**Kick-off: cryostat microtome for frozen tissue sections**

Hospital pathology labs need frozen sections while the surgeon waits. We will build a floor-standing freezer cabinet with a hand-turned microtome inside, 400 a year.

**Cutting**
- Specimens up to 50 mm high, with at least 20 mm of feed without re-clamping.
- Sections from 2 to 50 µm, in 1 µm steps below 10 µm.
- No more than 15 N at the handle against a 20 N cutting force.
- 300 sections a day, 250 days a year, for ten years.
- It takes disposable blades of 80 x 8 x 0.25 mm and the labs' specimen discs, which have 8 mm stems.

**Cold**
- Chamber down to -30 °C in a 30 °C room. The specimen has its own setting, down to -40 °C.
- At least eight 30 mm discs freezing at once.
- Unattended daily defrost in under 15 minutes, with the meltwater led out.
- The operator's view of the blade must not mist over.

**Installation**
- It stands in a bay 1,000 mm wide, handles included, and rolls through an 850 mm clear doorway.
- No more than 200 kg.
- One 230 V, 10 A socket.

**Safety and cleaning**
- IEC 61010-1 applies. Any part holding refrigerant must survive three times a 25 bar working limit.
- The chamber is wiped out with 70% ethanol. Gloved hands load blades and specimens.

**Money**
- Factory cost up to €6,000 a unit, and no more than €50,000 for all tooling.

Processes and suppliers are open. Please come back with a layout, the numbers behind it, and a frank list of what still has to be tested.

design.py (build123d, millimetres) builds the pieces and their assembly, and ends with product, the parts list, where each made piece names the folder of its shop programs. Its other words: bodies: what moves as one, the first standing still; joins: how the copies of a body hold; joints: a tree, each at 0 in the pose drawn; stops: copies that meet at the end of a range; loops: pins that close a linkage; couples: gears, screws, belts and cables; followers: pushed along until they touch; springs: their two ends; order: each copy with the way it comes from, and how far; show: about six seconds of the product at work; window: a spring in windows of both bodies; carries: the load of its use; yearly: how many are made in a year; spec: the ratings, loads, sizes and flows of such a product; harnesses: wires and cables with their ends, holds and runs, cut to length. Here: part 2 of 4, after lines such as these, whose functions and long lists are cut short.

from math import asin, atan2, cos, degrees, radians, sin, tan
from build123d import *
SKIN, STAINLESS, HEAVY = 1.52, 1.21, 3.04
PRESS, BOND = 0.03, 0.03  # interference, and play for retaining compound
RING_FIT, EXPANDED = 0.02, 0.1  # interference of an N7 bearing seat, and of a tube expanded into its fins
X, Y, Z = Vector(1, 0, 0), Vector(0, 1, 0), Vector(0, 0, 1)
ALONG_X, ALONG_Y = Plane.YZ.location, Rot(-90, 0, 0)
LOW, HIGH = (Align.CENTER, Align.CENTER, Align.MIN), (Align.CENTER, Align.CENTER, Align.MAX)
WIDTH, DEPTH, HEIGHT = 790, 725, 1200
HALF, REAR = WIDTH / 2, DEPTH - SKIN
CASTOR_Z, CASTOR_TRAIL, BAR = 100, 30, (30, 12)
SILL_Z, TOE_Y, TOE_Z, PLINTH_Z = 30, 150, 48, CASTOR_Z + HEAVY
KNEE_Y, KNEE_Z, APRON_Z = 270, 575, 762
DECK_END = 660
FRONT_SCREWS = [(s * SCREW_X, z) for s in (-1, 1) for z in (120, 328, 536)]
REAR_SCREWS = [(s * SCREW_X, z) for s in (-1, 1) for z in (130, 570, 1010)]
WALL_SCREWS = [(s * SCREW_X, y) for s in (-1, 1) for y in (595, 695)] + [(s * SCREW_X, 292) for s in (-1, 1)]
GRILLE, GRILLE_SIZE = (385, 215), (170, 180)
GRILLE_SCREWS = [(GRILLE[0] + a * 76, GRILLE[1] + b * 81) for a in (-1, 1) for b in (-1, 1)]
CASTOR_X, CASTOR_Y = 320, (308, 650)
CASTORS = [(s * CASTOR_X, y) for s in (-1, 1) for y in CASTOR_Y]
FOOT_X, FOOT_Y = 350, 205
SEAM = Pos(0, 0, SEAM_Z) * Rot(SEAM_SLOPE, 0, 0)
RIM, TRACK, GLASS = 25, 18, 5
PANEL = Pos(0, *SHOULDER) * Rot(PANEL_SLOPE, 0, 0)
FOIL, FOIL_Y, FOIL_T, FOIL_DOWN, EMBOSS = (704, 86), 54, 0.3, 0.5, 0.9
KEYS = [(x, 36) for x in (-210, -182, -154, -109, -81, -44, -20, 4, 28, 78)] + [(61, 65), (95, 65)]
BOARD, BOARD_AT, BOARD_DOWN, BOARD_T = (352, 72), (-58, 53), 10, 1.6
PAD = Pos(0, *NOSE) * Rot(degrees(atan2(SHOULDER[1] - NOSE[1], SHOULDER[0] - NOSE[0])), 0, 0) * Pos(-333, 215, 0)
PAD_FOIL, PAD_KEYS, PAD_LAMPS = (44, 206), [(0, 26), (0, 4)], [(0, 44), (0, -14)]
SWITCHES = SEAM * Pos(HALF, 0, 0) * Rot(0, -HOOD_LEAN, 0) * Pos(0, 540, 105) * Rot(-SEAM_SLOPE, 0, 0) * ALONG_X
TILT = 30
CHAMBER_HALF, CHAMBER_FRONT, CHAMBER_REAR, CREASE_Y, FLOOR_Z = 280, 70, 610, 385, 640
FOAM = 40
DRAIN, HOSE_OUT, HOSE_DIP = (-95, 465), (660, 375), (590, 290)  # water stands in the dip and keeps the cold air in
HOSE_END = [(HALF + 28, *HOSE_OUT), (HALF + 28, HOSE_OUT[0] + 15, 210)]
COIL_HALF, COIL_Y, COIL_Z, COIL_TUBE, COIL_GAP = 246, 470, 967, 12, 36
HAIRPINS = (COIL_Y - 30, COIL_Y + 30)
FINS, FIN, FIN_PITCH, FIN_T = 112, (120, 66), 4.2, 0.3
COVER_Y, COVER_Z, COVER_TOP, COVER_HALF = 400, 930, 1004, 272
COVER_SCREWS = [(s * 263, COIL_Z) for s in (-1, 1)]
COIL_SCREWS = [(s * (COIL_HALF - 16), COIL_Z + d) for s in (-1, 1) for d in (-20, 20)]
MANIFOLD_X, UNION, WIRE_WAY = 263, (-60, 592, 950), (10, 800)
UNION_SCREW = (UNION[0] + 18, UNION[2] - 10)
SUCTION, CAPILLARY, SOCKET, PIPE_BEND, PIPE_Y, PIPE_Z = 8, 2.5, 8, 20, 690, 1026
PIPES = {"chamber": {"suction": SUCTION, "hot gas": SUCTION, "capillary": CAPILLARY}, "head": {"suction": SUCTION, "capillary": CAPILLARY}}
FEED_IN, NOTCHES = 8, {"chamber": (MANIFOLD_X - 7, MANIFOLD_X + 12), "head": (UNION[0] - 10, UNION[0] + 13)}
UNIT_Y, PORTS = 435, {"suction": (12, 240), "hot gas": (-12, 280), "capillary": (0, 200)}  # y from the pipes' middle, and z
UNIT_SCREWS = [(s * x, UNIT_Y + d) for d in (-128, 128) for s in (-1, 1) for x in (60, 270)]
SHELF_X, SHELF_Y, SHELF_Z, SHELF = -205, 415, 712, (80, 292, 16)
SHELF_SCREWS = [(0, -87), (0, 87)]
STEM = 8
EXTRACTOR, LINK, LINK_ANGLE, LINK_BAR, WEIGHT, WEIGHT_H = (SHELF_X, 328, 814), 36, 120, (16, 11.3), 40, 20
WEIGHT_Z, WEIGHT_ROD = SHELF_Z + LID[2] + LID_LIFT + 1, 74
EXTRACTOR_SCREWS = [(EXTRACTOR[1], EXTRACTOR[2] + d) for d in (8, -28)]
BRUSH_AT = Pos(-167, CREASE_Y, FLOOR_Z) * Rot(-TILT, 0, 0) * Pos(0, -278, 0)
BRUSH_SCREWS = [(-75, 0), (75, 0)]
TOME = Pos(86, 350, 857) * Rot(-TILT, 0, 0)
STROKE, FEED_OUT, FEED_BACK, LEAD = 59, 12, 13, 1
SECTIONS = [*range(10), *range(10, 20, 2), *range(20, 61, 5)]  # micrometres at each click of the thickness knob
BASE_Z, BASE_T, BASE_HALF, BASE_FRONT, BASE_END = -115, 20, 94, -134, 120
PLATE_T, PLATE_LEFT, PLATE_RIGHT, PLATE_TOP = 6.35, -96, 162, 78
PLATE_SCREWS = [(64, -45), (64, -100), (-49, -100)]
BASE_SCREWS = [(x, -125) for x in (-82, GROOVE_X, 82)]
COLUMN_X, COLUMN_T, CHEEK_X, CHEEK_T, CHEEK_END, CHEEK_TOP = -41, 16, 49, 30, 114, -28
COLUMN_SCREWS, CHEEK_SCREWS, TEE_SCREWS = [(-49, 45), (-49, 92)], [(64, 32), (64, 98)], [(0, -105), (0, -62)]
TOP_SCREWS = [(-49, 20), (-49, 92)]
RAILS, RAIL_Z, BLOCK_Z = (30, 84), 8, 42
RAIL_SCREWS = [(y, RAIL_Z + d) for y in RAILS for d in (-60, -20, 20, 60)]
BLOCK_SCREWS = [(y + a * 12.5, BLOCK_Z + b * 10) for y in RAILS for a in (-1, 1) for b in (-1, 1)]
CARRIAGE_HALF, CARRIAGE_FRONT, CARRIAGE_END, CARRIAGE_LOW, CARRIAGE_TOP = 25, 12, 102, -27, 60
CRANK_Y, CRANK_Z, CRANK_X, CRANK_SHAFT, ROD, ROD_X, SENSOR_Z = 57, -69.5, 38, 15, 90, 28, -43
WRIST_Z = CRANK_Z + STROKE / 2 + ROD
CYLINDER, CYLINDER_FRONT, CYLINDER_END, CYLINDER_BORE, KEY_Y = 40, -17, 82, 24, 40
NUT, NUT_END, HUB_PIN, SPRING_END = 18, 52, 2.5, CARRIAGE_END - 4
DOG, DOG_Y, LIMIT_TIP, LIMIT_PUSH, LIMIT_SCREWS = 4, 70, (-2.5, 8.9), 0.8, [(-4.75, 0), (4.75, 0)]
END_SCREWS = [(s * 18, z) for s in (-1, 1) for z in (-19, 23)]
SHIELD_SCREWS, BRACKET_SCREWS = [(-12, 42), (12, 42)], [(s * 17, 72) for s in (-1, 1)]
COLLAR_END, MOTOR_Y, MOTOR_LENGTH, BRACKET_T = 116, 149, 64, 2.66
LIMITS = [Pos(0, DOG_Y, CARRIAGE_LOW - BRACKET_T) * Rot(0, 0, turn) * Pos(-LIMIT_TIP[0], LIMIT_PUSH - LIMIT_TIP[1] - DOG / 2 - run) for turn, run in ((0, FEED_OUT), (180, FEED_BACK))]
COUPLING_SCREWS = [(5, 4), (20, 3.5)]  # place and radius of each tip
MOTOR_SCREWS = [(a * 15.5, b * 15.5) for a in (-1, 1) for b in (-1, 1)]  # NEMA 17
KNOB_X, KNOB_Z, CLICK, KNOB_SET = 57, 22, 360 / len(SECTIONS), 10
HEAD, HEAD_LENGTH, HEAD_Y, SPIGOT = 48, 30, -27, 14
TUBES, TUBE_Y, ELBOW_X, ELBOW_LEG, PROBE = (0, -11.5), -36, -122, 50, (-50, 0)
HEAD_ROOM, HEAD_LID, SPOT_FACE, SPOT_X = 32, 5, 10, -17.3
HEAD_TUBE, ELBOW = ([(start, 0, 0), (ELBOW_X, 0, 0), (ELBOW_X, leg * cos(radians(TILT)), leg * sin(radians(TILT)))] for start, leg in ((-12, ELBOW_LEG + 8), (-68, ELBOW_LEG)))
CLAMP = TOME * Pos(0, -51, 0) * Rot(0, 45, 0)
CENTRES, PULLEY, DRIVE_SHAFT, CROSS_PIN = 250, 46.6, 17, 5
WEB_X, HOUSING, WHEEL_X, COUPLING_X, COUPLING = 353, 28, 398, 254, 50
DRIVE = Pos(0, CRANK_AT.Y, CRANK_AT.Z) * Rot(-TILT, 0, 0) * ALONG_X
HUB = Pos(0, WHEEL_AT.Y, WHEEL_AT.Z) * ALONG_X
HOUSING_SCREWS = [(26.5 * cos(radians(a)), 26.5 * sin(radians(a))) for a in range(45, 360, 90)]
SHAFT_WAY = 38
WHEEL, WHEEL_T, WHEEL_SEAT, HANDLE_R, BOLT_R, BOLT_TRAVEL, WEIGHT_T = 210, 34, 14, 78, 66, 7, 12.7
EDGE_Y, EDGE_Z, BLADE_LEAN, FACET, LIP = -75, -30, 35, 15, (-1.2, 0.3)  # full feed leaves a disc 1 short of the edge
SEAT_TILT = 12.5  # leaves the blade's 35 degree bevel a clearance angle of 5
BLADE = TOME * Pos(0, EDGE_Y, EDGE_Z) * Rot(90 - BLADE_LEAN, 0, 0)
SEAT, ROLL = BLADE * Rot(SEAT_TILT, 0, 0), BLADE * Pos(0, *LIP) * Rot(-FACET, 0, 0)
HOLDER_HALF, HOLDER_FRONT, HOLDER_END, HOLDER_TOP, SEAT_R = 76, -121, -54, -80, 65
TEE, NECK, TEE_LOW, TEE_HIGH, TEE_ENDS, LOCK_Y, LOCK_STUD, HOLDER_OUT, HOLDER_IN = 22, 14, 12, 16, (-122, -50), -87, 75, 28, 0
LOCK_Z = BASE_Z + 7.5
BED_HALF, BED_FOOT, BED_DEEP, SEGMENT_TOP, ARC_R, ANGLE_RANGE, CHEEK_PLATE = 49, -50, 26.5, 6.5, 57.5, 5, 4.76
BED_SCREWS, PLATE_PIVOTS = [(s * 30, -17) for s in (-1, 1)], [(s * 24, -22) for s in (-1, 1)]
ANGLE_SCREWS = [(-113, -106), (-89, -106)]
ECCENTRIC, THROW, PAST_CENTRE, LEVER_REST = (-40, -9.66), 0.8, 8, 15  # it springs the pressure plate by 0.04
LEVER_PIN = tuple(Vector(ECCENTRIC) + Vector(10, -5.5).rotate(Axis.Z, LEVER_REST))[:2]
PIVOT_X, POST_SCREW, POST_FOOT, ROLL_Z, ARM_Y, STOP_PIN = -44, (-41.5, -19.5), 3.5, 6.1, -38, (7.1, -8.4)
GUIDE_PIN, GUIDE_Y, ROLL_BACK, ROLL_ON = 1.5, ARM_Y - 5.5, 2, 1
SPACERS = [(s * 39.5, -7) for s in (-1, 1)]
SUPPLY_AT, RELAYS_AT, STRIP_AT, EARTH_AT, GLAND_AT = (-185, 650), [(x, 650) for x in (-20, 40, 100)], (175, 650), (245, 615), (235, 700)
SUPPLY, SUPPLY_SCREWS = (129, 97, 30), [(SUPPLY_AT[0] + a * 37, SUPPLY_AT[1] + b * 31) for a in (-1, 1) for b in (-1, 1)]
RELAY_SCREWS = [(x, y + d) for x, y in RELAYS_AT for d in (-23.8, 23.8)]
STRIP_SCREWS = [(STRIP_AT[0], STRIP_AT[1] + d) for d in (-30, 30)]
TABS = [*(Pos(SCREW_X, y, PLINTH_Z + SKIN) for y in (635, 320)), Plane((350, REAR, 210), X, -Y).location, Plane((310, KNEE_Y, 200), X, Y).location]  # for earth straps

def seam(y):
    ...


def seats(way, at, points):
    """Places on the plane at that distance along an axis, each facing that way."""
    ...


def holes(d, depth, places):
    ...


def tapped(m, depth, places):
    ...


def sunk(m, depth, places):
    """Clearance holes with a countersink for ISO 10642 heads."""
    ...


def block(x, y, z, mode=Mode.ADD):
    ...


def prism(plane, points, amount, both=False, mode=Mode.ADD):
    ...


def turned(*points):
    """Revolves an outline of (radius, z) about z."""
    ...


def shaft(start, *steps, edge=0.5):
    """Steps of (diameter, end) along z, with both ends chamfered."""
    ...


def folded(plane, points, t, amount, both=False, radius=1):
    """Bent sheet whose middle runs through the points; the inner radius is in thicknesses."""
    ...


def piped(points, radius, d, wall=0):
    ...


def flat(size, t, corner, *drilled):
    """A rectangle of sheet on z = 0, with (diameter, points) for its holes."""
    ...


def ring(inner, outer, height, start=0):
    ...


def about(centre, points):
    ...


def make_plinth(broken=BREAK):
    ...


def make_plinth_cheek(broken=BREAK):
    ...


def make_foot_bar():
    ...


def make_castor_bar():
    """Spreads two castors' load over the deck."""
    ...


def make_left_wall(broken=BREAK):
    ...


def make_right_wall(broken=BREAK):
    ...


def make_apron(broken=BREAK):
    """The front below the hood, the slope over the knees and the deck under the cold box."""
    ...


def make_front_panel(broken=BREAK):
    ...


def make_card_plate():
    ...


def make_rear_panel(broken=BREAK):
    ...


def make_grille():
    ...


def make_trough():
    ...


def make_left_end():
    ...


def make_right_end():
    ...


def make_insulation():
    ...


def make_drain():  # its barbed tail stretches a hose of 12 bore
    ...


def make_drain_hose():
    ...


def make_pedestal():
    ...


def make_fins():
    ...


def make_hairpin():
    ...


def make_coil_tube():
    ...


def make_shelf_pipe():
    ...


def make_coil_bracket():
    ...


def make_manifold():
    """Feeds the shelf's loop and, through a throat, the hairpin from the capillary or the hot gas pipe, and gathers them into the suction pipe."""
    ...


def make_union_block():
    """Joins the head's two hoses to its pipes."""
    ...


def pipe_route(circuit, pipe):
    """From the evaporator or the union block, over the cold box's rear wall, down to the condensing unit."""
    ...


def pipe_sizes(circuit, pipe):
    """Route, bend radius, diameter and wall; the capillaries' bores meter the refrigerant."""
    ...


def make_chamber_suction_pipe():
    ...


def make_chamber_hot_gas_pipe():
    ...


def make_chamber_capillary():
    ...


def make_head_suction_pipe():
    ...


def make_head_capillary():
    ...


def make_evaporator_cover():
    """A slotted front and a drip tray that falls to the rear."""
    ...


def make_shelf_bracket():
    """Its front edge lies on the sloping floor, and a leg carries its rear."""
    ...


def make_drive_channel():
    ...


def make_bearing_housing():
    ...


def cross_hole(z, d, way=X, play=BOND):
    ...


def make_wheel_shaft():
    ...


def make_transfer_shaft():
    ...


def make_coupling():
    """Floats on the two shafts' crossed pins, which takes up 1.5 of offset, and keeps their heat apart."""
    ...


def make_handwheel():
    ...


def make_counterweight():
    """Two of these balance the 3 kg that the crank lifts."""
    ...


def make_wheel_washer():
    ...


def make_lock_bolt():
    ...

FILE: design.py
def make_cheek():
    """Carries the crank shaft's bearings, and the sensor that sees the crank at the top of the stroke."""
    crank = [(CRANK_Y, CRANK_Z)]
    with BuildPart() as cheek:
        block((CHEEK_X, CHEEK_X + CHEEK_T), (PLATE_T, CHEEK_END), (BASE_Z, CHEEK_TOP))
        holes(32 - RING_FIT, 9, seats(-X, CHEEK_X, crank) + seats(X, CHEEK_X + CHEEK_T, crank))
        holes(27, CHEEK_T, seats(-X, CHEEK_X, crank))
        for d, depth in ((9, 14), (8, CHEEK_T)):
            holes(d, depth, seats(-X, CHEEK_X, [(CRANK_Y, SENSOR_Z)]))
        tapped(6, 14, seats(-Z, BASE_Z, CHEEK_SCREWS))
        tapped(4, 10, seats(-Y, PLATE_T, PLATE_SCREWS[:2]))
    return cheek.part


def make_crank_shaft():
    side, x = CHEEK_X + CHEEK_T, TOME.position.X
    with BuildPart() as crank_shaft:
        shaft(CRANK_X, (CRANK_SHAFT, side), (19, side + 3), (CRANK_SHAFT, COUPLING_X + 20 - x))
        cross_hole(CRANK_X + 5, CRANK_SHAFT)
        cross_hole(COUPLING_X + 8 - x, CRANK_SHAFT, Y)
    return crank_shaft.part


def make_crank():
    with BuildPart() as crank:
        with BuildSketch():
            with Locations((0, (STROKE / 2 - 4) / 2)):
                RectangleRounded(28, STROKE / 2 + 24, 8)
        extrude(amount=10)
        Cylinder(9.5, CHEEK_X - CRANK_X, align=LOW)
        holes(CRANK_SHAFT + BOND, 11, seats(-Z, 0, [(0, 0)]))
        holes(8, 10, seats(-Z, 0, [(0, STROKE / 2)]))
        cross_hole(5, 28)
    return crank.part


def make_crank_pin():
    with BuildPart() as pin:
        shaft(-9.5, (8 - BOND, 0), (11, 3), (8, 10), (6, 10.9), (8, 12), edge=0.3)
    return pin.part


def make_rod():
    with BuildPart() as rod:
        with BuildSketch():
            SlotCenterPoint((0, ROD / 2), (0, 0), 28)
        extrude(amount=7)
        holes(22 + BOND, 7, seats(Z, 7, [(0, 0), (0, ROD)]))
    return rod.part


def dog_way():
    """The slot through which the feed's dog reaches the limit switches."""
    with BuildSketch(Plane.XY.offset(-CYLINDER_BORE / 2)) as slot, Locations((0, DOG_Y + (FEED_BACK - FEED_OUT) / 2)):
        SlotCenterToCenter(FEED_OUT + FEED_BACK, DOG + 3, rotation=90)
    extrude(slot.sketch, -CYLINDER, mode=Mode.SUBTRACT)


def make_carriage():
    side = CARRIAGE_HALF
    with BuildPart() as carriage:
        block((-side, side), (CARRIAGE_FRONT, CARRIAGE_END), (CARRIAGE_LOW, CARRIAGE_TOP))
        holes(CYLINDER, SPRING_END - CARRIAGE_FRONT, seats(-Y, CARRIAGE_FRONT, [(0, 0)]))
        for d, depth in ((22, 1), (16, 4)):  # this lip keeps the feed bearing in and seats the feed spring
            holes(d, depth, seats(Y, CARRIAGE_END, [(0, 0)]))
        dog_way()
        holes(3.4, 2 * side, seats(-X, -side, BLOCK_SCREWS))
        holes(6.5, 2 * side - 22, seats(X, side, BLOCK_SCREWS))
        holes(8, 11, seats(X, side, [(CRANK_Y, WRIST_Z)]))
        holes(6, 10, seats(-Z, CARRIAGE_LOW, [(0, KEY_Y)]))
        tapped(4, 10, seats(Y, CARRIAGE_END, END_SCREWS) + seats(-Y, CARRIAGE_FRONT, SHIELD_SCREWS) + seats(-Z, CARRIAGE_LOW, BRACKET_SCREWS))
    return carriage.part


def make_end_plate():
    with BuildPart() as plate:
        block((-CARRIAGE_HALF, CARRIAGE_HALF), (0, 12), (CARRIAGE_LOW, 30))
        holes(26 - RING_FIT / 2, 8, seats(-Y, 0, [(0, 0)]))
        holes(22, 12, seats(-Y, 0, [(0, 0)]))
        holes(4.5, 12, seats(Y, 12, END_SCREWS))
        holes(8, 4.5, seats(Y, 12, END_SCREWS))
    return plate.part


def make_feed_cylinder():
    with BuildPart() as cylinder:
        shaft(CYLINDER_FRONT, (CYLINDER - 0.04, CYLINDER_END))
        holes(CYLINDER_BORE, 100, seats(Z, CYLINDER_END, [(0, 0)]))
        with BuildSketch(Plane.XZ.offset(-CYLINDER / 2)), Locations((0, KEY_Y + (FEED_OUT - FEED_BACK) / 2)):  # the key's slot ends the feed just past the limit switches
            SlotCenterToCenter(FEED_OUT + FEED_BACK, 6.05, rotation=90)
        extrude(amount=3.5, mode=Mode.SUBTRACT)
        holes(5, 10, seats(Y, CYLINDER / 2, [(0, CYLINDER_FRONT + 7)]))
        holes(HUB_PIN, 10, seats(-Y, -CYLINDER / 2, [(0, NUT_END - NUT / 2)]))
        holes(DOG + BOND, 10, seats(Y, CYLINDER / 2, [(0, DOG_Y)]))
    return cylinder.part


def make_feed_nut():
    with BuildPart() as nut:
        shaft(-NUT, (CYLINDER_BORE + PRESS, 0))
        holes(10, NUT, seats(Z, 0, [(0, 0)]))
        holes(HUB_PIN, 6, seats(-Y, -13, [(0, -NUT / 2)]))
    return nut.part


def make_screw_collar():
    return ring(10 + BOND, 15, 6)


def make_lead_screw():  # M10 x 1
    with BuildPart() as screw:
        shaft(18, (10, 70), (8, 73), (10, SPRING_END), (14, CARRIAGE_END), (10, COLLAR_END), (8, COLLAR_END + 11), edge=0.8)
    return screw.part


def make_feed_spring():
    """With 38 to 82 N it keeps the nut on one flank of the thread and takes the play out of the bearing."""
    return ring(18, 22, SPRING_END - NUT_END)


def make_motor_bracket():
    """Its foot also keeps the feed key in."""
    h, low = BRACKET_T / 2, CARRIAGE_LOW
    with BuildPart() as bracket:
        folded(Plane.YZ, [(KEY_Y - 6, low - h), (MOTOR_Y - h, low - h), (MOTOR_Y - h, 22)], BRACKET_T, CARRIAGE_HALF + 1, both=True)
        holes(4.5, BRACKET_T, seats(Z, low, BRACKET_SCREWS))
        holes(2, BRACKET_T, [limit * p for limit in LIMITS for p in seats(-Z, 0, LIMIT_SCREWS)])
        dog_way()
        holes(22.5, BRACKET_T, seats(Y, MOTOR_Y, [(0, 0)]))
        holes(3.4, BRACKET_T, seats(Y, MOTOR_Y, MOTOR_SCREWS))
    return bracket.part


def make_front_plate():
    with BuildPart() as plate:
        block((PLATE_LEFT, PLATE_RIGHT), (BASE_Z, PLATE_TOP), (-PLATE_T, 0))
        with BuildSketch(), Locations((0, -STROKE / 2)):
            SlotCenterToCenter(STROKE, CYLINDER + 10, rotation=90)
        extrude(amount=-PLATE_T, mode=Mode.SUBTRACT)
        with BuildSketch(), Locations((KNOB_X, KNOB_Z)), PolarLocations(15, len(SECTIONS)):  # thickness scale, a tick for each click
            Rectangle(3, 0.3)
        extrude(amount=-0.3, mode=Mode.SUBTRACT)
        holes(10.3, PLATE_T, seats(Z, 0, [(KNOB_X, KNOB_Z)]))
        sunk(4, PLATE_T, seats(Z, 0, PLATE_SCREWS))
    return plate.part


def make_slot_shield():
    with BuildPart() as shield:
        block((-29, 29), (-54, CARRIAGE_TOP), (0, STAINLESS))
        holes(CYLINDER + 0.6, STAINLESS, seats(-Z, 0, [(0, 0)]))
        holes(4.5, STAINLESS, seats(-Z, 0, SHIELD_SCREWS))
    return shield.part


def make_microtome_cover():
    h = STAINLESS / 2
    with BuildPart() as cover:
        folded(Plane.XZ.offset(-PLATE_T), [(PLATE_LEFT + h, BASE_Z), (PLATE_LEFT + h, PLATE_TOP - h), (PLATE_RIGHT - h, PLATE_TOP - h), (PLATE_RIGHT - h, BASE_Z)], STAINLESS, -205)
        with BuildSketch(Plane.YZ.offset(PLATE_RIGHT)), Locations((CRANK_Y, BASE_Z)):  # way for the shaft
            SlotCenterToCenter(2 * (CRANK_Z - BASE_Z), 20, rotation=90)
        extrude(amount=-STAINLESS, mode=Mode.SUBTRACT)
        holes(4.5, STAINLESS, seats(Z, PLATE_TOP, TOP_SCREWS))
    return cover.part


def make_insulating_ring():
    with BuildPart() as collar:
        shaft(HEAD_Y + HEAD_LID - 3, (CYLINDER, CYLINDER_FRONT), (CYLINDER_BORE - 0.05, CYLINDER_FRONT + 14))
        holes(SPIGOT, 24, seats(-Z, HEAD_Y, [(0, 0)]))
        holes(5.5, 10, seats(Y, CYLINDER_BORE / 2, [(0, CYLINDER_FRONT + 7)]))
    return collar.part


def make_head():
    """Refrigerant boils in the room behind the disc's bore."""
    with BuildPart() as head:
        shaft(-HEAD_LENGTH, (HEAD, 0), edge=1)
        holes(40, 3, seats(Z, 0, [(0, 0)]))
        holes(HEAD_ROOM, 14, seats(Z, 0, [(0, 0)]))
        holes(STEM + 0.2, 13.5, seats(-Z, -HEAD_LENGTH, [(0, 0)]))
        holes(8.1, HEAD / 2 - 5, seats(-X, -HEAD / 2, [(-z, TUBE_Y - HEAD_Y) for z in TUBES]))
        holes(SPOT_FACE, HEAD / 2 + SPOT_X, seats(-X, -HEAD / 2, [(-TUBES[1], TUBE_Y - HEAD_Y)]))
        holes(4, HEAD / 2 - 10, seats(-X, -HEAD / 2, [(-PROBE[1], PROBE[0] - HEAD_Y)]))  # for the sensor
        holes(5, HEAD / 2, [(TOME * Pos(0, HEAD_Y, 0) * ALONG_Y).inverse() * CLAMP * Pos(0, 0, HEAD / 2)])
    return head.part


def make_head_lid():
    with BuildPart() as lid:
        shaft(-3, (39.9, HEAD_LID - 3), (SPIGOT - 0.04, 23), edge=0.3)
    return lid.part


def make_head_tube():
    return piped(HEAD_TUBE, PIPE_BEND, 8, 1)


def make_elbow():
    with BuildPart() as elbow:
        with Locations((0, 0, sum(TUBES) / 2)):
            add(piped(ELBOW, PIPE_BEND, 31))
        chamfer(elbow.faces().sort_by(Axis.X)[-1].edges(), 4)
        for z in TUBES:
            add(Pos(0, 0, z) * piped(HEAD_TUBE, PIPE_BEND, 8), mode=Mode.SUBTRACT)
    return elbow.part


# Blade holder

def make_tee():
    with BuildPart() as tee:
        block((-NECK / 2, NECK / 2), TEE_ENDS, (0, TEE_LOW))
        block((-TEE / 2, TEE / 2), TEE_ENDS, (TEE_LOW, TEE_HIGH))
        holes(6, TEE_HIGH, seats(-Z, 0, TEE_SCREWS))
        with BuildSketch(Plane.YZ.offset(-NECK / 2)), Locations((LOCK_Y + (HOLDER_IN - HOLDER_OUT) / 2, LOCK_Z - BASE_Z)):  # the clamp's tip runs here
            SlotCenterToCenter(HOLDER_IN + HOLDER_OUT, 6.1)
        extrude(amount=2, mode=Mode.SUBTRACT)
    return tee.part


def make_holder_base():
    with BuildPart() as holder:
        with BuildSketch(Plane.YZ):
            Polygon((HOLDER_FRONT, BASE_Z), (HOLDER_END, BASE_Z), (HOLDER_END, HOLDER_TOP), (HOLDER_FRONT, HOLDER_TOP), align=None)
            with Locations((EDGE_Y, EDGE_Z)):  # the seat is centred on the blade's edge
                Circle(SEAT_R, mode=Mode.SUBTRACT)
        extrude(amount=HOLDER_HALF, both=True)
        for half, low, high in ((NECK / 2, 0, TEE_LOW), (TEE / 2, TEE_LOW - 0.1, TEE_HIGH + 0.1)):
            block((-half - 0.1, half + 0.1), (HOLDER_FRONT, HOLDER_END), (BASE_Z + low, BASE_Z + high), Mode.SUBTRACT)
        holes(6, HOLDER_HALF, seats(-X, -HOLDER_HALF, [(LOCK_Y, LOCK_Z)]))
        holes(6.6, 54, seats(-X, -HOLDER_HALF, [(LOCK_Y, LOCK_Z)]))
        tapped(4, 10, seats(X, HOLDER_HALF, ANGLE_SCREWS))
    return holder.part


def make_angle_cheek():
    down, reach = 270 - BLADE_LEAN, ANGLE_RANGE - degrees(0.25 / ARC_R)
    with BuildPart() as cheek:
        with BuildSketch():
            Polygon((HOLDER_FRONT, BASE_Z + 1), (HOLDER_FRONT + 40, BASE_Z + 1), (HOLDER_FRONT + 40, HOLDER_TOP), (HOLDER_FRONT + 9, -65), (HOLDER_FRONT, -70), align=None)
            with Locations((EDGE_Y, EDGE_Z)):
                SlotArc(Edge.make_circle(ARC_R, start_angle=down - reach, end_angle=down + reach), 6.6, mode=Mode.SUBTRACT)
        extrude(amount=CHEEK_PLATE)
        with BuildSketch(Plane.XY.offset(CHEEK_PLATE)), Locations((EDGE_Y, EDGE_Z)), PolarLocations(SEAT_R + 2, 5, down - ANGLE_RANGE, 2 * ANGLE_RANGE, endpoint=True):
            Rectangle(4, 0.3)
        extrude(amount=-0.3, mode=Mode.SUBTRACT)
        holes(4.5, CHEEK_PLATE, seats(-Z, 0, ANGLE_SCREWS))
    return cheek.part


def make_segment():
    with BuildPart() as segment:
        with BuildSketch(Plane.YZ):
            Circle(SEAT_R - 0.04)
            Polygon((-SEAT_R, -BED_DEEP), (BED_FOOT, -BED_DEEP), (BED_FOOT, SEGMENT_TOP), (-SEAT_R, SEGMENT_TOP), align=None, mode=Mode.INTERSECT)
        extrude(amount=HOLDER_HALF, both=True)
        holes(4.5, 15, seats(Y, BED_FOOT, BED_SCREWS))
        holes(8, 12, seats(-Y, BED_FOOT - 18, BED_SCREWS))
        tapped(6, 17, seats(X, HOLDER_HALF, [(-ARC_R, 0)]))
    return segment.part


def on_seat(y, z):
    """A point of the blade's own section, in the bed's frame."""
    return tuple(Vector(y, z).rotate(Axis.Z, SEAT_TILT))[:2]


def make_blade_bed():
    lip, heel = on_seat(-2.5, -0.15), on_seat(-8, -0.15)
    with BuildPart() as bed:
        prism(Plane.YZ, [(BED_FOOT, 0), (BED_FOOT, -BED_DEEP), (lip[0], -1.3), lip, heel, (-8 / cos(radians(SEAT_TILT)), 0)], BED_HALF, both=True)
        holes(8, BED_HALF + 10, seats(X, BED_HALF, [ECCENTRIC]))
        holes(3 + BOND, 8, seats(X, BED_HALF, [LEVER_PIN]))
        holes(5.1, 9, seats(Z, 0, [(0, ECCENTRIC[0])]))
        holes(4, 16, seats(Z, 0, PLATE_PIVOTS + [POST_SCREW]))
        tapped(4, 8, seats(-Y, BED_FOOT, BED_SCREWS))
    return bed.part


def make_pressure_plate():
    """Rocks on two screws: the eccentric lifts its foot, and its lip pinches the blade."""
    (y, z), heel = LIP, on_seat(-7.3, 0.1)
    toe = (y, heel[1] + (y - heel[0]) * tan(radians(SEAT_TILT)))
    with BuildPart() as plate:
        prism(Plane.YZ, [(-46, 0.1), (heel[0], 0.1), heel, toe, LIP, (y - (4.1 - z) / tan(radians(FACET)), 4.1), (-46, 4.1)], 43, both=True)
        with BuildSketch(), Locations((0, -42.5)), GridLocations(87, 0, 2, 1):
            RectangleRounded(20, 60, 3.5)
        extrude(amount=5, mode=Mode.SUBTRACT)
        sunk(4, 4, seats(Z, 4.1, PLATE_PIVOTS))
    return plate.part


def make_eccentric():
    with BuildPart() as eccentric:
        shaft(-9, (7.96, BED_HALF + 11))
        Cylinder(4, 6, mode=Mode.SUBTRACT)
        with Locations((THROW, 0)):
            Cylinder(3, 6)
        holes(HUB_PIN, 8, [Rot(0, 0, LEVER_REST + PAST_CENTRE) * p for p in seats(X, 4, [(0, BED_HALF + 6)])])
    return eccentric.part


def make_blade_lever():
    with BuildPart() as lever:
        with BuildSketch():
            SlotCenterPoint((18, 0), (0, 0), 8)
            Circle(7.5)
            fillet(vertices().filter_by(lambda v: 5 < v.X < 7), 3.5)
        extrude(amount=10)
        holes(8, 10, seats(-Z, 0, [(0, 0)]))
        holes(HUB_PIN, 15, seats(Y, 7.5, [(0, 5)]))
    return lever.part


def make_roll_post():
    """Carries the anti-roll arm's pivot and the pin that it falls back on."""
    up = Plane((BLADE.inverse() * ROLL))
    corner = lambda y, z: tuple(up.from_local_coords((0, y, z)))[1:]
    foot = lambda y: (LIP[0] + y / cos(radians(FACET)) - LIP[1] * tan(radians(FACET)), 0)
    with BuildPart() as post:
        prism(Plane.YZ.offset(PIVOT_X - 5), [foot(ARM_Y), (-14.5, 0), (-14.5, POST_FOOT), (foot(ARM_Y + 12)[0] + POST_FOOT * tan(radians(FACET)), POST_FOOT),
                                             corner(ARM_Y + 12, 11), corner(ARM_Y, 11)], 15)
        fillet(post.edges().filter_by(Axis.X).filter_by(lambda e: abs(e.center().Z - POST_FOOT) < 0.1 and e.center().Y < -15), 2)
        holes(4, 12, [up.location * p for p in seats(-Y, ARM_Y, [(PIVOT_X, ROLL_Z)])])
        holes(3 + BOND, 8, [up.location * p for p in seats(-Y, ARM_Y, [(PIVOT_X + STOP_PIN[0], ROLL_Z + STOP_PIN[1])])])
        sunk(4, POST_FOOT, seats(Z, POST_FOOT, [POST_SCREW]))
    return post.part


def make_roll_arm():
    with BuildPart() as arm:
        block((PIVOT_X - 12, 7), (-11.8, 0), (-4, 4))
        holes(5.1, 12, seats(Y, 0, [(PIVOT_X, 0)]))
        holes(4.1, 12, seats(Y, 0, [(0, 0)]))
        with BuildSketch(), Locations((0, GUIDE_Y - ARM_Y + 0.1 + (ROLL_ON - ROLL_BACK) / 2)):  # the rod's pin runs here
            SlotOverall(ROLL_ON + ROLL_BACK + GUIDE_PIN, GUIDE_PIN + 0.2, rotation=90)
        extrude(amount=-4, mode=Mode.SUBTRACT)
    return arm.part


def make_roll_frame():
    with BuildPart() as frame:
        with BuildSketch(), Locations((0, -13)):
            RectangleRounded(87, 22, 3)
        extrude(amount=8)
        holes(3, 8, seats(Z, 8, SPACERS))
        holes(4 + BOND, 12, seats(-Y, -24, [(0, 4)]))
    return frame.part


def make_roll_glass():
    return flat((70, 23), 2, 0.5)


def make_roll_rod():
    with BuildPart() as rod:
        shaft(-60, (4, -13), edge=0.4)
        holes(GUIDE_PIN + 0.05, 4, seats(Y, 2, [(0, GUIDE_Y)]))
    return rod.part


def make_roll_spring():
    return ring(4.6, 5.8, 14.1)


def make_roll_nut():
    with BuildPart() as nut:
        shaft(-40, (10, -28), (7, 0), edge=0.8)
        tapped(4, 13, seats(Z, 0, [(0, 0)]))
    return nut.part


# Bought parts

def socket(m, top, depth):
    with BuildSketch(Plane.XY.offset(top)) as hexagon:
        RegularPolygon({2: 1.5, 3: 2.5, 4: 3, 5: 4, 6: 5}[m] / 2, 6, major_radius=False)
    extrude(hexagon.sketch, -depth, mode=Mode.SUBTRACT)


def make_cap_screw(m, length):
    with BuildPart() as screw:
        shaft(-length, (m, 0), ({2: 3.8, 3: 5.5, 4: 7, 5: 8.5, 6: 10}[m], m), edge=0.1 * m)
        socket(m, m, m / 2)
    return screw.part


def make_button_screw(length):
    with BuildPart() as screw:
        turned((0, -length), (2, -length), (2, 0), (3.8, 0), (3.8, 0.4), (3.3, 1.3), (2, 2.2), (0, 2.2))
        socket(3, 2.2, 1.5)
    return screw.part


def make_sunk_screw(m, length):
    with BuildPart() as screw:
        turned((0, -length), (m / 2, -length), (m / 2, -0.62 * m), (1.12 * m, 0), (0, 0))
        socket(m - 1, 0, 0.4 * m)
    return screw.part


def make_tapping_screw(d, length):
    with BuildPart() as screw:
        turned((0, -length), (0.1 * d, -length), (d / 2, 0.8 * d - length), (d / 2, 0), (0.95 * d, 0), (0.95 * d, 0.45 * d), (0.6 * d, 0.75 * d), (0, 0.75 * d))
        with Locations((0, 0, 0.75 * d)), PolarLocations(0, 2, angular_range=180):
            Box(d, 0.2 * d, d, mode=Mode.SUBTRACT)
    return screw.part


def make_set_screw(length):
    with BuildPart() as screw:
        shaft(-length, (5, 0))
        socket(3, 0, 2)
    return screw.part


def make_stepped(start, *steps, edge=0.3):
    with BuildPart() as part:
        shaft(start, *steps, edge=edge)
    return part.part


def make_shoulder_screw():
    with BuildPart() as screw:
        shaft(-8, (4, 0), (5, 12), (9, 16), edge=0.4)
        socket(3, 16, 2)
    return screw.part


def make_nut(m, across, height):
    with BuildPart() as nut:
        with BuildSketch():
            RegularPolygon(across / 2, 6, major_radius=False)
            Circle(m / 2, mode=Mode.SUBTRACT)
        extrude(amount=height)
    return nut.part


def make_lock_nut(m, across, height, over):
    with BuildPart() as nut:
        add(make_nut(m, across, height))
        turned((m / 2, height), (0.47 * across, height), (0.4 * across, over), (m / 2, over))
    return nut.part


def make_spring_pin():
    with BuildPart() as pin:
        shaft(-12, (HUB_PIN, 0), edge=0.25)
        holes(HUB_PIN - 1, 12, seats(Z, 0, [(0, 0)]))
        block((-0.15, 0.15), (-HUB_PIN, 0), (-12, 0), Mode.SUBTRACT)
    return pin.part


def make_clinch_nut():
    with BuildPart() as nut:
        turned((2, -0.9), (2.7, -0.9), (2.7, 0), (3.95, 0), (3.95, 2), (2, 2))
    return nut.part


def make_e_clip():
    with BuildPart() as clip:
        add(ring(6, 12, 0.7))
        block((0, 7), (-2.6, 2.6), (0, 0.7), Mode.SUBTRACT)
    return clip.part


def make_bearing(bore, outside, width):
    """Inner and outer ring."""
    race = bore + 0.32 * (outside - bore)
    return [chamfer(part.edges().filter_by(GeomType.CIRCLE), 0.3) for part in (ring(bore, race, width), ring(race + 0.1, outside, width))]


def make_fluted_knob(d, start, end, stud=0):
    with BuildPart() as knob:
        shaft(start, (d, end), edge=1)
        with PolarLocations(0.55 * d, 8):
            Cylinder(0.11 * d, 3 * end, mode=Mode.SUBTRACT)
        if stud:
            shaft(0, (stud, start), edge=0.1 * stud)
    return knob.part


def make_thickness_knob():
    with BuildPart() as knob:
        add(make_fluted_knob(22, 0.5, 17))
        holes(17, 4.5, seats(-Z, 0, [(0, 0)]))
        holes(6, 15, seats(-Z, 0, [(0, 0)]))
        holes(5, 11, seats(-Y, -11, [(0, 10)]))
        block((-0.4, 0.4), (3, 11), (16.5, 17), Mode.SUBTRACT)  # pointer
    return knob.part


def make_step_switch():
    with BuildPart() as switch:
        shaft(-PLATE_T - 18, (28, -PLATE_T), (10, 3.5))
        holes(6.05, 20, seats(Z, 3.5, [(0, 0)]))
    return switch.part


def make_flatted_shaft(d, length, flat_length):
    with BuildPart() as spindle:
        shaft(0, (d, length), edge=0.3)
        block((-d, d), (-d, 0.5 - d / 2), (0, flat_length), Mode.SUBTRACT)
    return spindle.part


def make_limit_switch():
    with BuildPart() as switch:
        block((-9.9, 9.9), (-2.9, 7.3), (-6.4, 0))
        holes(2.35, 6.4, seats(Z, 0, LIMIT_SCREWS))
        holes(2.1, 2.3, seats(Y, 7.3, [(LIMIT_TIP[0], -3.2)]))
    return switch.part


def make_ball_catch():
    with BuildPart() as catch:
        shaft(0, (4, 9))
        holes(2.55, 5, seats(-Z, 0, [(0, 0)]))
        block((-0.3, 0.3), (-2, 2), (8.3, 9), Mode.SUBTRACT)
    return catch.part


def make_ball_knob():
    with BuildPart() as knob:
        with Locations((0, 0, 8)):
            Sphere(10)
        split(bisect_by=Plane.XY)
        holes(6, 12, seats(-Z, 0, [(0, 0)]))
    return knob.part


def make_clamp_lever(stud):
    with BuildPart() as lever:
        shaft(-stud, (6, 0), (10, 4), (14, 20))
        with BuildSketch(Plane.XZ):
            Polygon((0, 10), (45, 24), (45, 30), (0, 19), align=None)
            fillet(vertices().group_by(Axis.X)[-1], 2)
        extrude(amount=4, both=True)
    return lever.part


def make_castor_fork():
    top = CASTOR_Z
    with BuildPart() as fork:
        prism(Plane.YZ, [(-22, top - 12), (CASTOR_TRAIL - 6, 28), (CASTOR_TRAIL + 10, 32), (22, top - 12)], 17, both=True)
        block((-14.5, 14.5), (-30, 70), (0, top - 15), Mode.SUBTRACT)
        shaft(top - 12, (44, top), (10, top + 25))
        with Locations((0, CASTOR_TRAIL, 37.5)):
            Cylinder(4, 40, rotation=(0, 90, 0))
    return fork.part


def make_condensing_unit(side, circuit):
    """Tray, compressor, fan shroud and condenser, with its pipe stubs toward the rear."""
    tray = PLINTH_Z + 20
    span = lambda a, b: sorted((side * a, side * b))
    with BuildPart() as unit:
        for x in (60, 270):
            block(span(x - 15, x + 15), (UNIT_Y - 140, UNIT_Y + 140), (PLINTH_Z, PLINTH_Z + 3))
            block(span(x - 15, x + 15), (UNIT_Y - 110, UNIT_Y + 110), (PLINTH_Z, tray))
        holes(6.6, 3, seats(-Z, PLINTH_Z, UNIT_SCREWS))
        block(span(30, 355), (UNIT_Y - 115, UNIT_Y + 115), (tray, tray + 3))
        block(span(240, 355), (UNIT_Y - 110, UNIT_Y + 110), (tray, tray + 220))
        with Locations(Plane.YZ.offset(side * 240) * Pos(UNIT_Y, tray + 110)):
            Cylinder(95, 24, mode=Mode.SUBTRACT)
            Cylinder(36, 60)
        with BuildSketch(Plane.XY.offset(tray)), Locations((side * 115, UNIT_Y)):
            Ellipse(75, 98)
        extrude(amount=185)
        fillet(unit.edges(Select.LAST).group_by(Axis.Z)[-1], 26)
        block(span(105, 165), (UNIT_Y + 60, UNIT_Y + 125), (tray + 30, tray + 80))
        for pipe, d in PIPES[circuit].items():
            x, y, z = pipe_route(circuit, pipe)[-1]
            add(piped([(x, UNIT_Y + 50, z - 20), (x, y, z - 20), (x, y, z + SOCKET)], 15, 11))
            holes(d + 0.1, SOCKET, seats(Z, z + SOCKET, [(x, y)]))
    return unit.part


def make_pipe_seal(circuit):
    """Closes the notch round a circuit's pipes."""
    front, rear = CHAMBER_REAR + 2, CHAMBER_REAR + FOAM - 2
    with BuildPart() as seal:
        prism(Plane.YZ.offset(NOTCHES[circuit][0]), [(front, PIPE_Z - 18), (rear, PIPE_Z - 18), (rear, seam(rear)), (front, seam(front))], NOTCHES[circuit][1] - NOTCHES[circuit][0])
        for pipe in PIPES[circuit]:
            add(piped(*pipe_sizes(circuit, pipe)[:3]), mode=Mode.SUBTRACT)
    return seal.part


def make_pulley():
    with BuildPart() as pulley:
        shaft(0, (22, 5), (33, 13), (51, 14.5), (PULLEY, 31.5), (51, 33), edge=0.3)
        holes(DRIVE_SHAFT, 33, seats(-Z, 0, [(0, 0)]))
        holes(5, 16.5, seats(X, 16.5, [(0, 9)]))
    return pulley.part


def make_belt():
    with BuildPart() as belt:
        with BuildSketch(), Locations((-CENTRES / 2, 0)):
            SlotCenterToCenter(CENTRES, PULLEY + 4)
            SlotCenterToCenter(CENTRES, PULLEY, mode=Mode.SUBTRACT)
        extrude(amount=15)
    return belt.part


def make_rail():
    with BuildPart() as rail:
        block((0, 10), (-7.5, 7.5), (-66, 66))
        for d, depth in ((3.5, 10), (6, 4.5)):
            holes(d, depth, seats(X, 10, about((RAILS[0], RAIL_Z), RAIL_SCREWS[:4])))
        for s in (-1, 1):
            with Locations((7, s * 7.5)):
                Cylinder(1.2, 132, mode=Mode.SUBTRACT)
    return rail.part


def make_rail_block():
    with BuildPart() as runner:
        block((4, 16), (-16, 16), (-21, 21))
        block((4, 10.05), (-7.55, 7.55), (-21, 21), Mode.SUBTRACT)
        with Locations((7, -7.5), (7, 7.5)):
            Cylinder(1.17, 42)
        holes(3, 4, seats(X, 16, about((RAILS[0], BLOCK_Z), BLOCK_SCREWS[:4])))
    return runner.part


def make_motor():
    with BuildPart() as motor:
        Box(42, 42, MOTOR_LENGTH, align=LOW)
        chamfer(motor.edges().filter_by(Axis.Z), 4)
        add(ring(36, 60, 22, 8), mode=Mode.SUBTRACT)
        Cylinder(11, 2, align=HIGH)
        holes(8.1, 12, seats(-Z, -2, [(0, 0)]))
        holes(3, 4.5, seats(-Z, 0, MOTOR_SCREWS))
    return motor.part


def make_beam_coupling():
    with BuildPart() as coupling:
        add(ring(8, 19, 25))
        holes(5, 9.5, seats(-Y, -9.5, [(0, z) for z, _ in COUPLING_SCREWS]))
    return coupling.part


def make_blade():  # low-profile disposable blade
    with BuildPart() as blade:
        prism(Plane.YZ, [(-8, -0.15), (-0.4, -0.15), (0, -0.025), (-0.4, 0.1), (-8, 0.1)], 40, both=True)
    return blade.part


def make_key_switch():
    with BuildPart() as switch:
        Box(12, 12, 4, align=LOW)
        holes(4.1, 2.3, seats(Z, 4, [(0, 0)]))
    return switch.part


def make_key_cap():
    with BuildPart() as cap:
        add(Pos(0, 0, 5) * flat((12, 12), BOARD_DOWN - FOIL_DOWN + EMBOSS - 5, 2))
        chamfer(cap.faces().sort_by(Axis.Z)[-1].edges(), 0.6)
        shaft(2, (4, 5), edge=0.2)
    return cap.part


def make_mains_switch():
    with BuildPart() as switch:
        block((-10.95, 10.95), (-14.95, 14.95), (-22, 0))
        block((-12.5, 12.5), (-16.5, 16.5), (0, 2))
        prism(Plane.YZ, [(-12, 2), (12, 2), (12, 7), (-12, 3)], 9, both=True)
        prism(Plane.YZ, [(-15.4, -SKIN), (-14.9, -8), (14.9, -8), (15.4, -SKIN)], 4, both=True)
    return switch.part


def make_breaker():
    with BuildPart() as breaker:
        shaft(-10, (9.6, 10), (6, 14))
        block((-10, 10), (-7, 7), (-34, -SKIN))
    return breaker.part


def make_supply():
    with BuildPart() as supply:
        Box(*SUPPLY, align=LOW)
        block((SUPPLY[0] / 2 - 17, SUPPLY[0]), (-SUPPLY[1], SUPPLY[1]), (14, SUPPLY[2]), Mode.SUBTRACT)
        holes(3, 3, seats(-Z, 0, about(SUPPLY_AT, SUPPLY_SCREWS)))
    return supply.part


def make_footed(width, length, height, screws):
    """A relay or terminal strip: a body between two feet."""
    with BuildPart() as body:
        Box(width, length, height, align=LOW)
        for y in (-screws, screws):
            with Locations((0, y, 3)):
                Cylinder(5.5, height, align=LOW, mode=Mode.SUBTRACT)
                Hole(2.25)
    return body.part


def make_gland():
    with BuildPart() as gland:
        turned((4, -9), (8, -9), (8, 0), (10.5, 0), (10.5, 20), (7.5, 25), (4, 25))
    return gland.part


def make_earth_tab():
    with BuildPart() as tab:
        block((-8, 8), (-0.4, 20), (0, 0.8))
        block((-3.15, 3.15), (-0.4, 0.4), (0, 11))
    return tab.part


def make_tie_mount():
    with BuildPart() as mount:
        Box(19, 19, 1.5, align=LOW)
        Box(9, 8, 5, align=LOW)
        block((-2.5, 2.5), (-5, 5), (1.5, 3.5), Mode.SUBTRACT)
    return mount.part


def make_grommet():
    with BuildPart() as grommet:
        turned((5.5, -2), (10.5, -2), (10.5, 0), (8, 0), (8, STAINLESS), (8.8, STAINLESS), (7.5, 4), (5.5, 4))
    return grommet.part


# Places that several pieces share
CRANK = TOME * Pos(0, CRANK_Y, CRANK_Z) * ALONG_X
ACROSS = Rot(0, 90, 0) * Pos(0, 0, -14)  # a cross pin through a shaft
DRIVES = [HUB * Rot(0, 0, -TILT), DRIVE]
ROD_EYES = [TOME * Pos(ROD_X, CRANK_Y, z) * ALONG_X for z in (WRIST_Z - ROD, WRIST_Z)]
ROD_PINS = [ROD_EYES[0] * Pos(0, 0, 10) * Rot(180, 0, 0), ROD_EYES[1] * Pos(0, 0, -3)]
FEED = TOME * ALONG_Y
BASE_LOCK = TOME * Pos(2 - NECK / 2 - LOCK_STUD, LOCK_Y, LOCK_Z) * Rot(0, -90, 0)
ANGLE_LOCK = BLADE * Pos(HOLDER_HALF + CHEEK_PLATE, -ARC_R, 0) * ALONG_X * Rot(0, 0, BLADE_LEAN)
BLADE_LOCK = BLADE * Pos(0, *ECCENTRIC) * ALONG_X
KNOB = TOME * Pos(KNOB_X, 0, KNOB_Z) * Rot(90, 0, 0)
ROLL_AXIS = ROLL * Pos(0, 0, ROLL_Z)
SWING = Pos(EXTRACTOR) * Rot(0, 0, LINK_ANGLE)
PLUNGER = SWING * Pos(LINK, 0, WEIGHT_Z - EXTRACTOR[2])
CATCH = SWING * Pos(LINK + 4.4, 0, 0.6 + LINK_BAR[1] / 2) * ALONG_X
SENSOR = TOME * Pos(CHEEK_X, CRANK_Y, SENSOR_Z) * ALONG_X
SHELF_AT = Pos(SHELF_X, SHELF_Y, SHELF_Z)
KEY_PLACES = [face * Pos(*key, -BOARD_DOWN) for face, keys in ((PANEL, KEYS), (PAD, PAD_KEYS)) for key in keys]
OUTLET = Plane(HOSE_END[1], z_dir=Vector(HOSE_END[1]) - Vector(HOSE_END[0])).location
SWITCH_FACE = SWITCHES * Pos(0, 0, SKIN)
OUTSIDE = CHAMBER_HALF + STAINLESS
UP_THE_BACK = Plane((0, 0, 0), Z, Y).location
MOUNTS = {  # for cable ties, by what they stick to; the wires run along x
    "Plinth": [Pos(x, y, PLINTH_Z) for x, y in ((140, 592), (70, 592), (-55, 592), (-100, 588), (70, 705), (10, 705), (-80, 705))],
    "Apron": [Pos(x, DECK_END + SKIN / 2, KNEE_Z - 16) * UP_THE_BACK for x in (200, -200)],
    "Insulation": [Pos(x, CHAMBER_REAR + FOAM, z) * UP_THE_BACK for x, z in ((200, 970), (-200, 970), (-200, 800))],
    "Rim": [SEAM * Pos(x, y, RIM) * Rot(0, 0, 90) for x, y in ((325, 625), (-325, 625), (-325, 480))],
    "Lamp bridge": [SEAM * Pos(x, 417, RIM + SKIN) for x in (-260, -150, -20, 120, 260)],
    "Trough": [Plane((WIRE_WAY[0], CHAMBER_REAR, 745), Z, -Y).location],
    "Cheek": [TOME * Pos(CHEEK_X + CHEEK_T / 2, 100, CHEEK_TOP) * Rot(0, 0, 90)],
    "Motor bracket": [TOME * Pos(-15, 130, CARRIAGE_LOW - BRACKET_T) * Rot(180, 0, 90)],
}
TIES = sum(MOUNTS.values(), [])

if __name__ == "__main__":
    def placed(part, places, frame=Pos()):
        return [frame * place * part for place in places]

    def dowel(d, length):
        return make_stepped(0, (d, length))

    st42, st29 = make_tapping_screw(4.2, 13), make_tapping_screw(2.9, 8)
    m4x10, m4x12, m4x16, m6x16, m6x25 = (make_cap_screw(*size) for size in ((4, 10), (4, 12), (4, 16), (6, 16), (6, 25)))
    button, clinch, pin = make_button_screw(8), make_clinch_nut(), dowel(CROSS_PIN, 28)
    drive_inner, drive_outer = make_bearing(DRIVE_SHAFT, 35, 10)
    crank_inner, crank_outer = make_bearing(CRANK_SHAFT, 32, 9)
    rod_inner, rod_outer = make_bearing(8, 22, 7)
    feed_inner, feed_outer = make_bearing(10, 26, 8)
    drive_bearings = [place * Pos(0, 0, WEB_X - z) for place in DRIVES for z in (HOUSING, 10)]
    crank_bearings = [CRANK * Pos(0, 0, x) for x in (CHEEK_X, CHEEK_X + CHEEK_T - 9)]
    assembly = Compound(children=[
        make_plinth(),  # Plinth-1
        *placed(make_plinth_cheek(), [Pos(-HALF, 0, 0), Pos(HALF - HEAVY, 0, 0)]),  # Plinth cheek
        Pos(0, FOOT_Y, SILL_Z + 2) * make_foot_bar(),  # Foot bar-1
        *placed(make_castor_bar(), [Pos(s * CASTOR_X, sum(CASTOR_Y) / 2, PLINTH_Z) * Rot(0, 0, 90) for s in (-1, 1)]),  # Castor bar
        *placed(make_stepped(0, (40, 10), (17, 17), (10, 54), edge=1), [Pos(s * FOOT_X, FOOT_Y) for s in (-1, 1)]),  # Levelling foot
        *placed(make_castor_fork(), [Pos(p) for p in CASTORS]),  # Castor fork
        *placed(ring(8.2, 75, 25, -12.5), [Pos(x, y + CASTOR_TRAIL, 37.5) * ALONG_X for x, y in CASTORS]),  # Castor wheel

        *placed(make_nut(10, 16, 8.4), seats(Z, PLINTH_Z + BAR[1], CASTORS)),  # Castor nut
        make_left_wall(),  # Left wall-1
        make_right_wall(),  # Right wall-1
        make_apron(),  # Apron-1
        DRIVE * make_drive_channel(),  # Drive channel-1
        *placed(make_nut(5, 9, 4), [p * s for p in DRIVES for s in seats(Z, WEB_X + HEAVY, HOUSING_SCREWS)]),  # Housing nut
        *placed(m6x16, seats(Z, PLINTH_Z + SKIN, WALL_SCREWS)),  # Wall screw
        *placed(make_lock_nut(6, 10, 5.2, 7), seats(-Z, CASTOR_Z, WALL_SCREWS + UNIT_SCREWS)),  # Plinth nut
        Pos(0, KNEE_Y, (KNEE_Z + PLINTH_Z) / 2) * Rot(90, 0, 0) * make_front_panel(),  # Front panel-1
        Pos(-274, KNEE_Y - SKIN, 348) * Rot(90, 0, 0) * make_card_plate(),  # Card plate-1
        *placed(st42, seats(-Y, KNEE_Y - SKIN, FRONT_SCREWS)),  # Front screw
        Pos(0, DEPTH, (seam(REAR) + PLINTH_Z) / 2) * Rot(90, 0, 0) * make_rear_panel(),  # Rear panel-1
        *placed(st42, seats(Y, DEPTH, REAR_SCREWS)),  # Rear screw
        *placed(make_grille(), [Pos(x, *GRILLE) * ALONG_X for x in (HALF, -HALF - SKIN)]),  # Air grille
        *placed(st42, seats(X, HALF + SKIN, GRILLE_SCREWS) + seats(-X, -HALF - SKIN, GRILLE_SCREWS)),  # Side screw
        make_condensing_unit(1, "chamber"),  # Chamber condensing unit-1
        make_condensing_unit(-1, "head"),  # Head condensing unit-1
        *placed(m6x16, seats(Z, PLINTH_Z + 3, UNIT_SCREWS)),  # Unit screw
        Pos(*SUPPLY_AT, PLINTH_Z) * make_supply(),  # Power supply-1
        *placed(make_cap_screw(3, 5), seats(-Z, PLINTH_Z - HEAVY, SUPPLY_SCREWS)),  # Supply screw
        *placed(make_footed(45, 60, 23, 23.8), [Pos(*p, PLINTH_Z) for p in RELAYS_AT]),  # Relay
        Pos(*STRIP_AT, PLINTH_Z) * make_footed(22, 72, 17, 30),  # Terminal strip-1
        *placed(m4x12, seats(Z, PLINTH_Z + 3, RELAY_SCREWS + STRIP_SCREWS)),  # Relay screw
        *placed(make_lock_nut(4, 7, 3.2, 5), seats(-Z, CASTOR_Z, RELAY_SCREWS + STRIP_SCREWS)),  # Relay nut
        Pos(*EARTH_AT, PLINTH_Z - HEAVY) * Rot(180, 0, 0) * make_cap_screw(5, 20),  # Earth stud-1
        *placed(ring(5.3, 10, 0.6), [Pos(*EARTH_AT, PLINTH_Z + z) for z in (0, 8.3)]),  # Earth washer
        *placed(make_nut(5, 8, 4.7), [Pos(*EARTH_AT, PLINTH_Z + z) for z in (0.6, 8.9)]),  # Earth nut
        *placed(make_earth_tab(), TABS),  # Earth tab
        Pos(*GLAND_AT, PLINTH_Z - HEAVY) * Rot(180, 0, 0) * make_gland(),  # Cord gland-1
        Pos(*GLAND_AT, PLINTH_Z) * make_nut(16, 22, 5),  # Gland nut-1

        *placed(make_bearing_housing(), [p * Pos(0, 0, WEB_X) for p in DRIVES]),  # Bearing housing
        *placed(drive_inner, drive_bearings),  # Drive bearing inner ring
        *placed(drive_outer, drive_bearings),  # Drive bearing outer ring
        *placed(make_cap_screw(5, 14), [p * s for p in DRIVES for s in seats(-Z, WEB_X - 6, HOUSING_SCREWS)]),  # Housing screw
        HUB * make_wheel_shaft(),  # Wheel shaft-1
        DRIVE * make_transfer_shaft(),  # Transfer shaft-1
        *placed(make_pulley(), [DRIVES[0] * Pos(0, 0, WEB_X) * Rot(0, 0, 180), DRIVE * Pos(0, 0, WEB_X)]),  # Pulley
        *placed(make_set_screw(8), [DRIVES[0] * seats(-X, -16.5, [(0, WEB_X + 9)])[0], DRIVE * seats(X, 16.5, [(0, WEB_X + 9)])[0]]),  # Pulley screw
        DRIVE * Pos(0, 0, WEB_X + 15.5) * make_belt(),  # Belt-1
        DRIVE * Pos(0, 0, COUPLING_X) * make_coupling(),  # Coupling-1
        DRIVE * ring(CRANK_SHAFT - 0.5, SHAFT_WAY, 10, OUTSIDE + FOAM - 11),  # Shaft seal-1
        *placed(pin, [HUB * Pos(0, 0, WHEEL_X + 3.5) * ACROSS, DRIVE * Pos(0, 0, COUPLING_X + COUPLING - 8) * ACROSS,
                      DRIVE * Pos(0, 0, COUPLING_X + 8) * Rot(0, 0, 90) * ACROSS, CRANK * Pos(0, 0, CRANK_X + 5) * ACROSS]),  # Cross pin
        HUB * Pos(0, 0, WHEEL_X) * make_handwheel(),  # Handwheel-1
        *placed(make_counterweight(), [Pos(0, 0, WHEEL_X + 0.6 + z) for z in (WEIGHT_T, 0)], HUB),  # Counterweight
        HUB * Pos(0, HANDLE_R, WHEEL_X + WHEEL_T) * make_stepped(-12, (8, 0), (22, 65), edge=1.5),  # Handle-1
        HUB * Pos(0, 0, WHEEL_X + WHEEL_T - 5) * make_wheel_washer(),  # Wheel washer-1
        HUB * Pos(0, 0, WHEEL_X + WHEEL_T) * make_sunk_screw(6, 16),  # Wheel screw-1
        HUB * Pos(0, BOLT_R, WHEEL_X) * make_lock_bolt(),  # Lock bolt-1
        HUB * Pos(0, BOLT_R, WHEEL_X + 25.1) * Torus(4.35, 0.75),  # Lock O-ring-1
        HUB * Pos(0, BOLT_R - 4, WHEEL_X + 11) * ALONG_Y * dowel(CROSS_PIN, 50),  # Lock pin-1

        make_insulation(),  # Insulation-1
        make_trough(),  # Trough-1
        Pos(-OUTSIDE, 0, 0) * make_left_end(),  # Trough left end-1
        Pos(CHAMBER_HALF, 0, 0) * make_right_end(),  # Trough right end-1
        TOME * make_pedestal(),  # Pedestal-1
        *placed(make_nut(6, 10, 5), seats(-Z, BASE_Z - BASE_T - HEAVY, BASE_SCREWS), TOME),  # Pedestal nut
        Pos(*DRAIN, FLOOR_Z - STAINLESS) * make_drain(),  # Drain-1
        make_drain_hose(),  # Drain hose-1
        Pos(UNION) * Pos(0, -8, 0) * make_union_block(),  # Union block-1
        seats(-Y, CHAMBER_REAR - 12, [UNION_SCREW])[0] * m4x16,  # Union screw-1
        Pos(WIRE_WAY[0], CHAMBER_REAR, WIRE_WAY[1]) * ALONG_Y * make_grommet(),  # Grommet-1
        *placed(clinch, seats(Y, CHAMBER_REAR + STAINLESS, COIL_SCREWS) + [BRUSH_AT * p for p in seats(-Z, -STAINLESS, BRUSH_SCREWS)] + seats(-X, -OUTSIDE, EXTRACTOR_SCREWS)),  # Clinch nut
        *placed(clinch, seats(-Z, -SKIN, SHELF_SCREWS), SHELF_AT),  # Clinch nut
        seats(Y, CHAMBER_REAR + STAINLESS, [UNION_SCREW])[0] * clinch,  # Clinch nut-11
        Pos(-FINS * FIN_PITCH / 2, COIL_Y, COIL_Z) * ALONG_X * make_fins(),  # Evaporator fins-1
        Pos(0, HAIRPINS[0], COIL_Z) * make_hairpin(),  # Hairpin-1
        *placed(make_coil_tube(), [Pos(0, HAIRPINS[1], COIL_Z + s * COIL_GAP / 2) * ALONG_X for s in (-1, 1)]),  # Coil tube
        make_shelf_pipe(),  # Shelf pipe-1
        *placed(make_coil_bracket(), [Pos(COIL_HALF, COIL_Y, COIL_Z), Pos(-COIL_HALF, COIL_Y, COIL_Z) * Rot(0, 180, 0)]),  # Coil bracket
        Pos(MANIFOLD_X, COIL_Y, COIL_Z) * make_manifold(),  # Manifold-1
        *placed(button, seats(-Y, CHAMBER_REAR - SKIN, COIL_SCREWS)),  # Coil screw
        make_evaporator_cover(),  # Evaporator cover-1
        *placed(st42, seats(-Y, COVER_Y, COVER_SCREWS)),  # Evaporator screw
        make_chamber_suction_pipe(),  # Chamber suction pipe-1
        make_chamber_hot_gas_pipe(),  # Chamber hot gas pipe-1
        make_chamber_capillary(),  # Chamber capillary-1
        make_head_suction_pipe(),  # Head suction pipe-1
        make_head_capillary(),  # Head capillary-1
        make_pipe_seal("chamber"),  # Chamber pipe seal-1
        make_pipe_seal("head"),  # Head pipe seal-1
        *placed(ring(SUCTION, 20, 750, 12), [Pos(pipe_route(circuit, "suction")[-1]) for circuit in PIPES]),  # Pipe sleeve
        Pos(WIRE_WAY[0], CHAMBER_REAR, 902.5) * Rot(90, 0, 0) * flat((12, 25), 5, 2),  # Chamber sensor-1
        SHELF_AT * make_shelf_bracket(),  # Shelf bracket-1
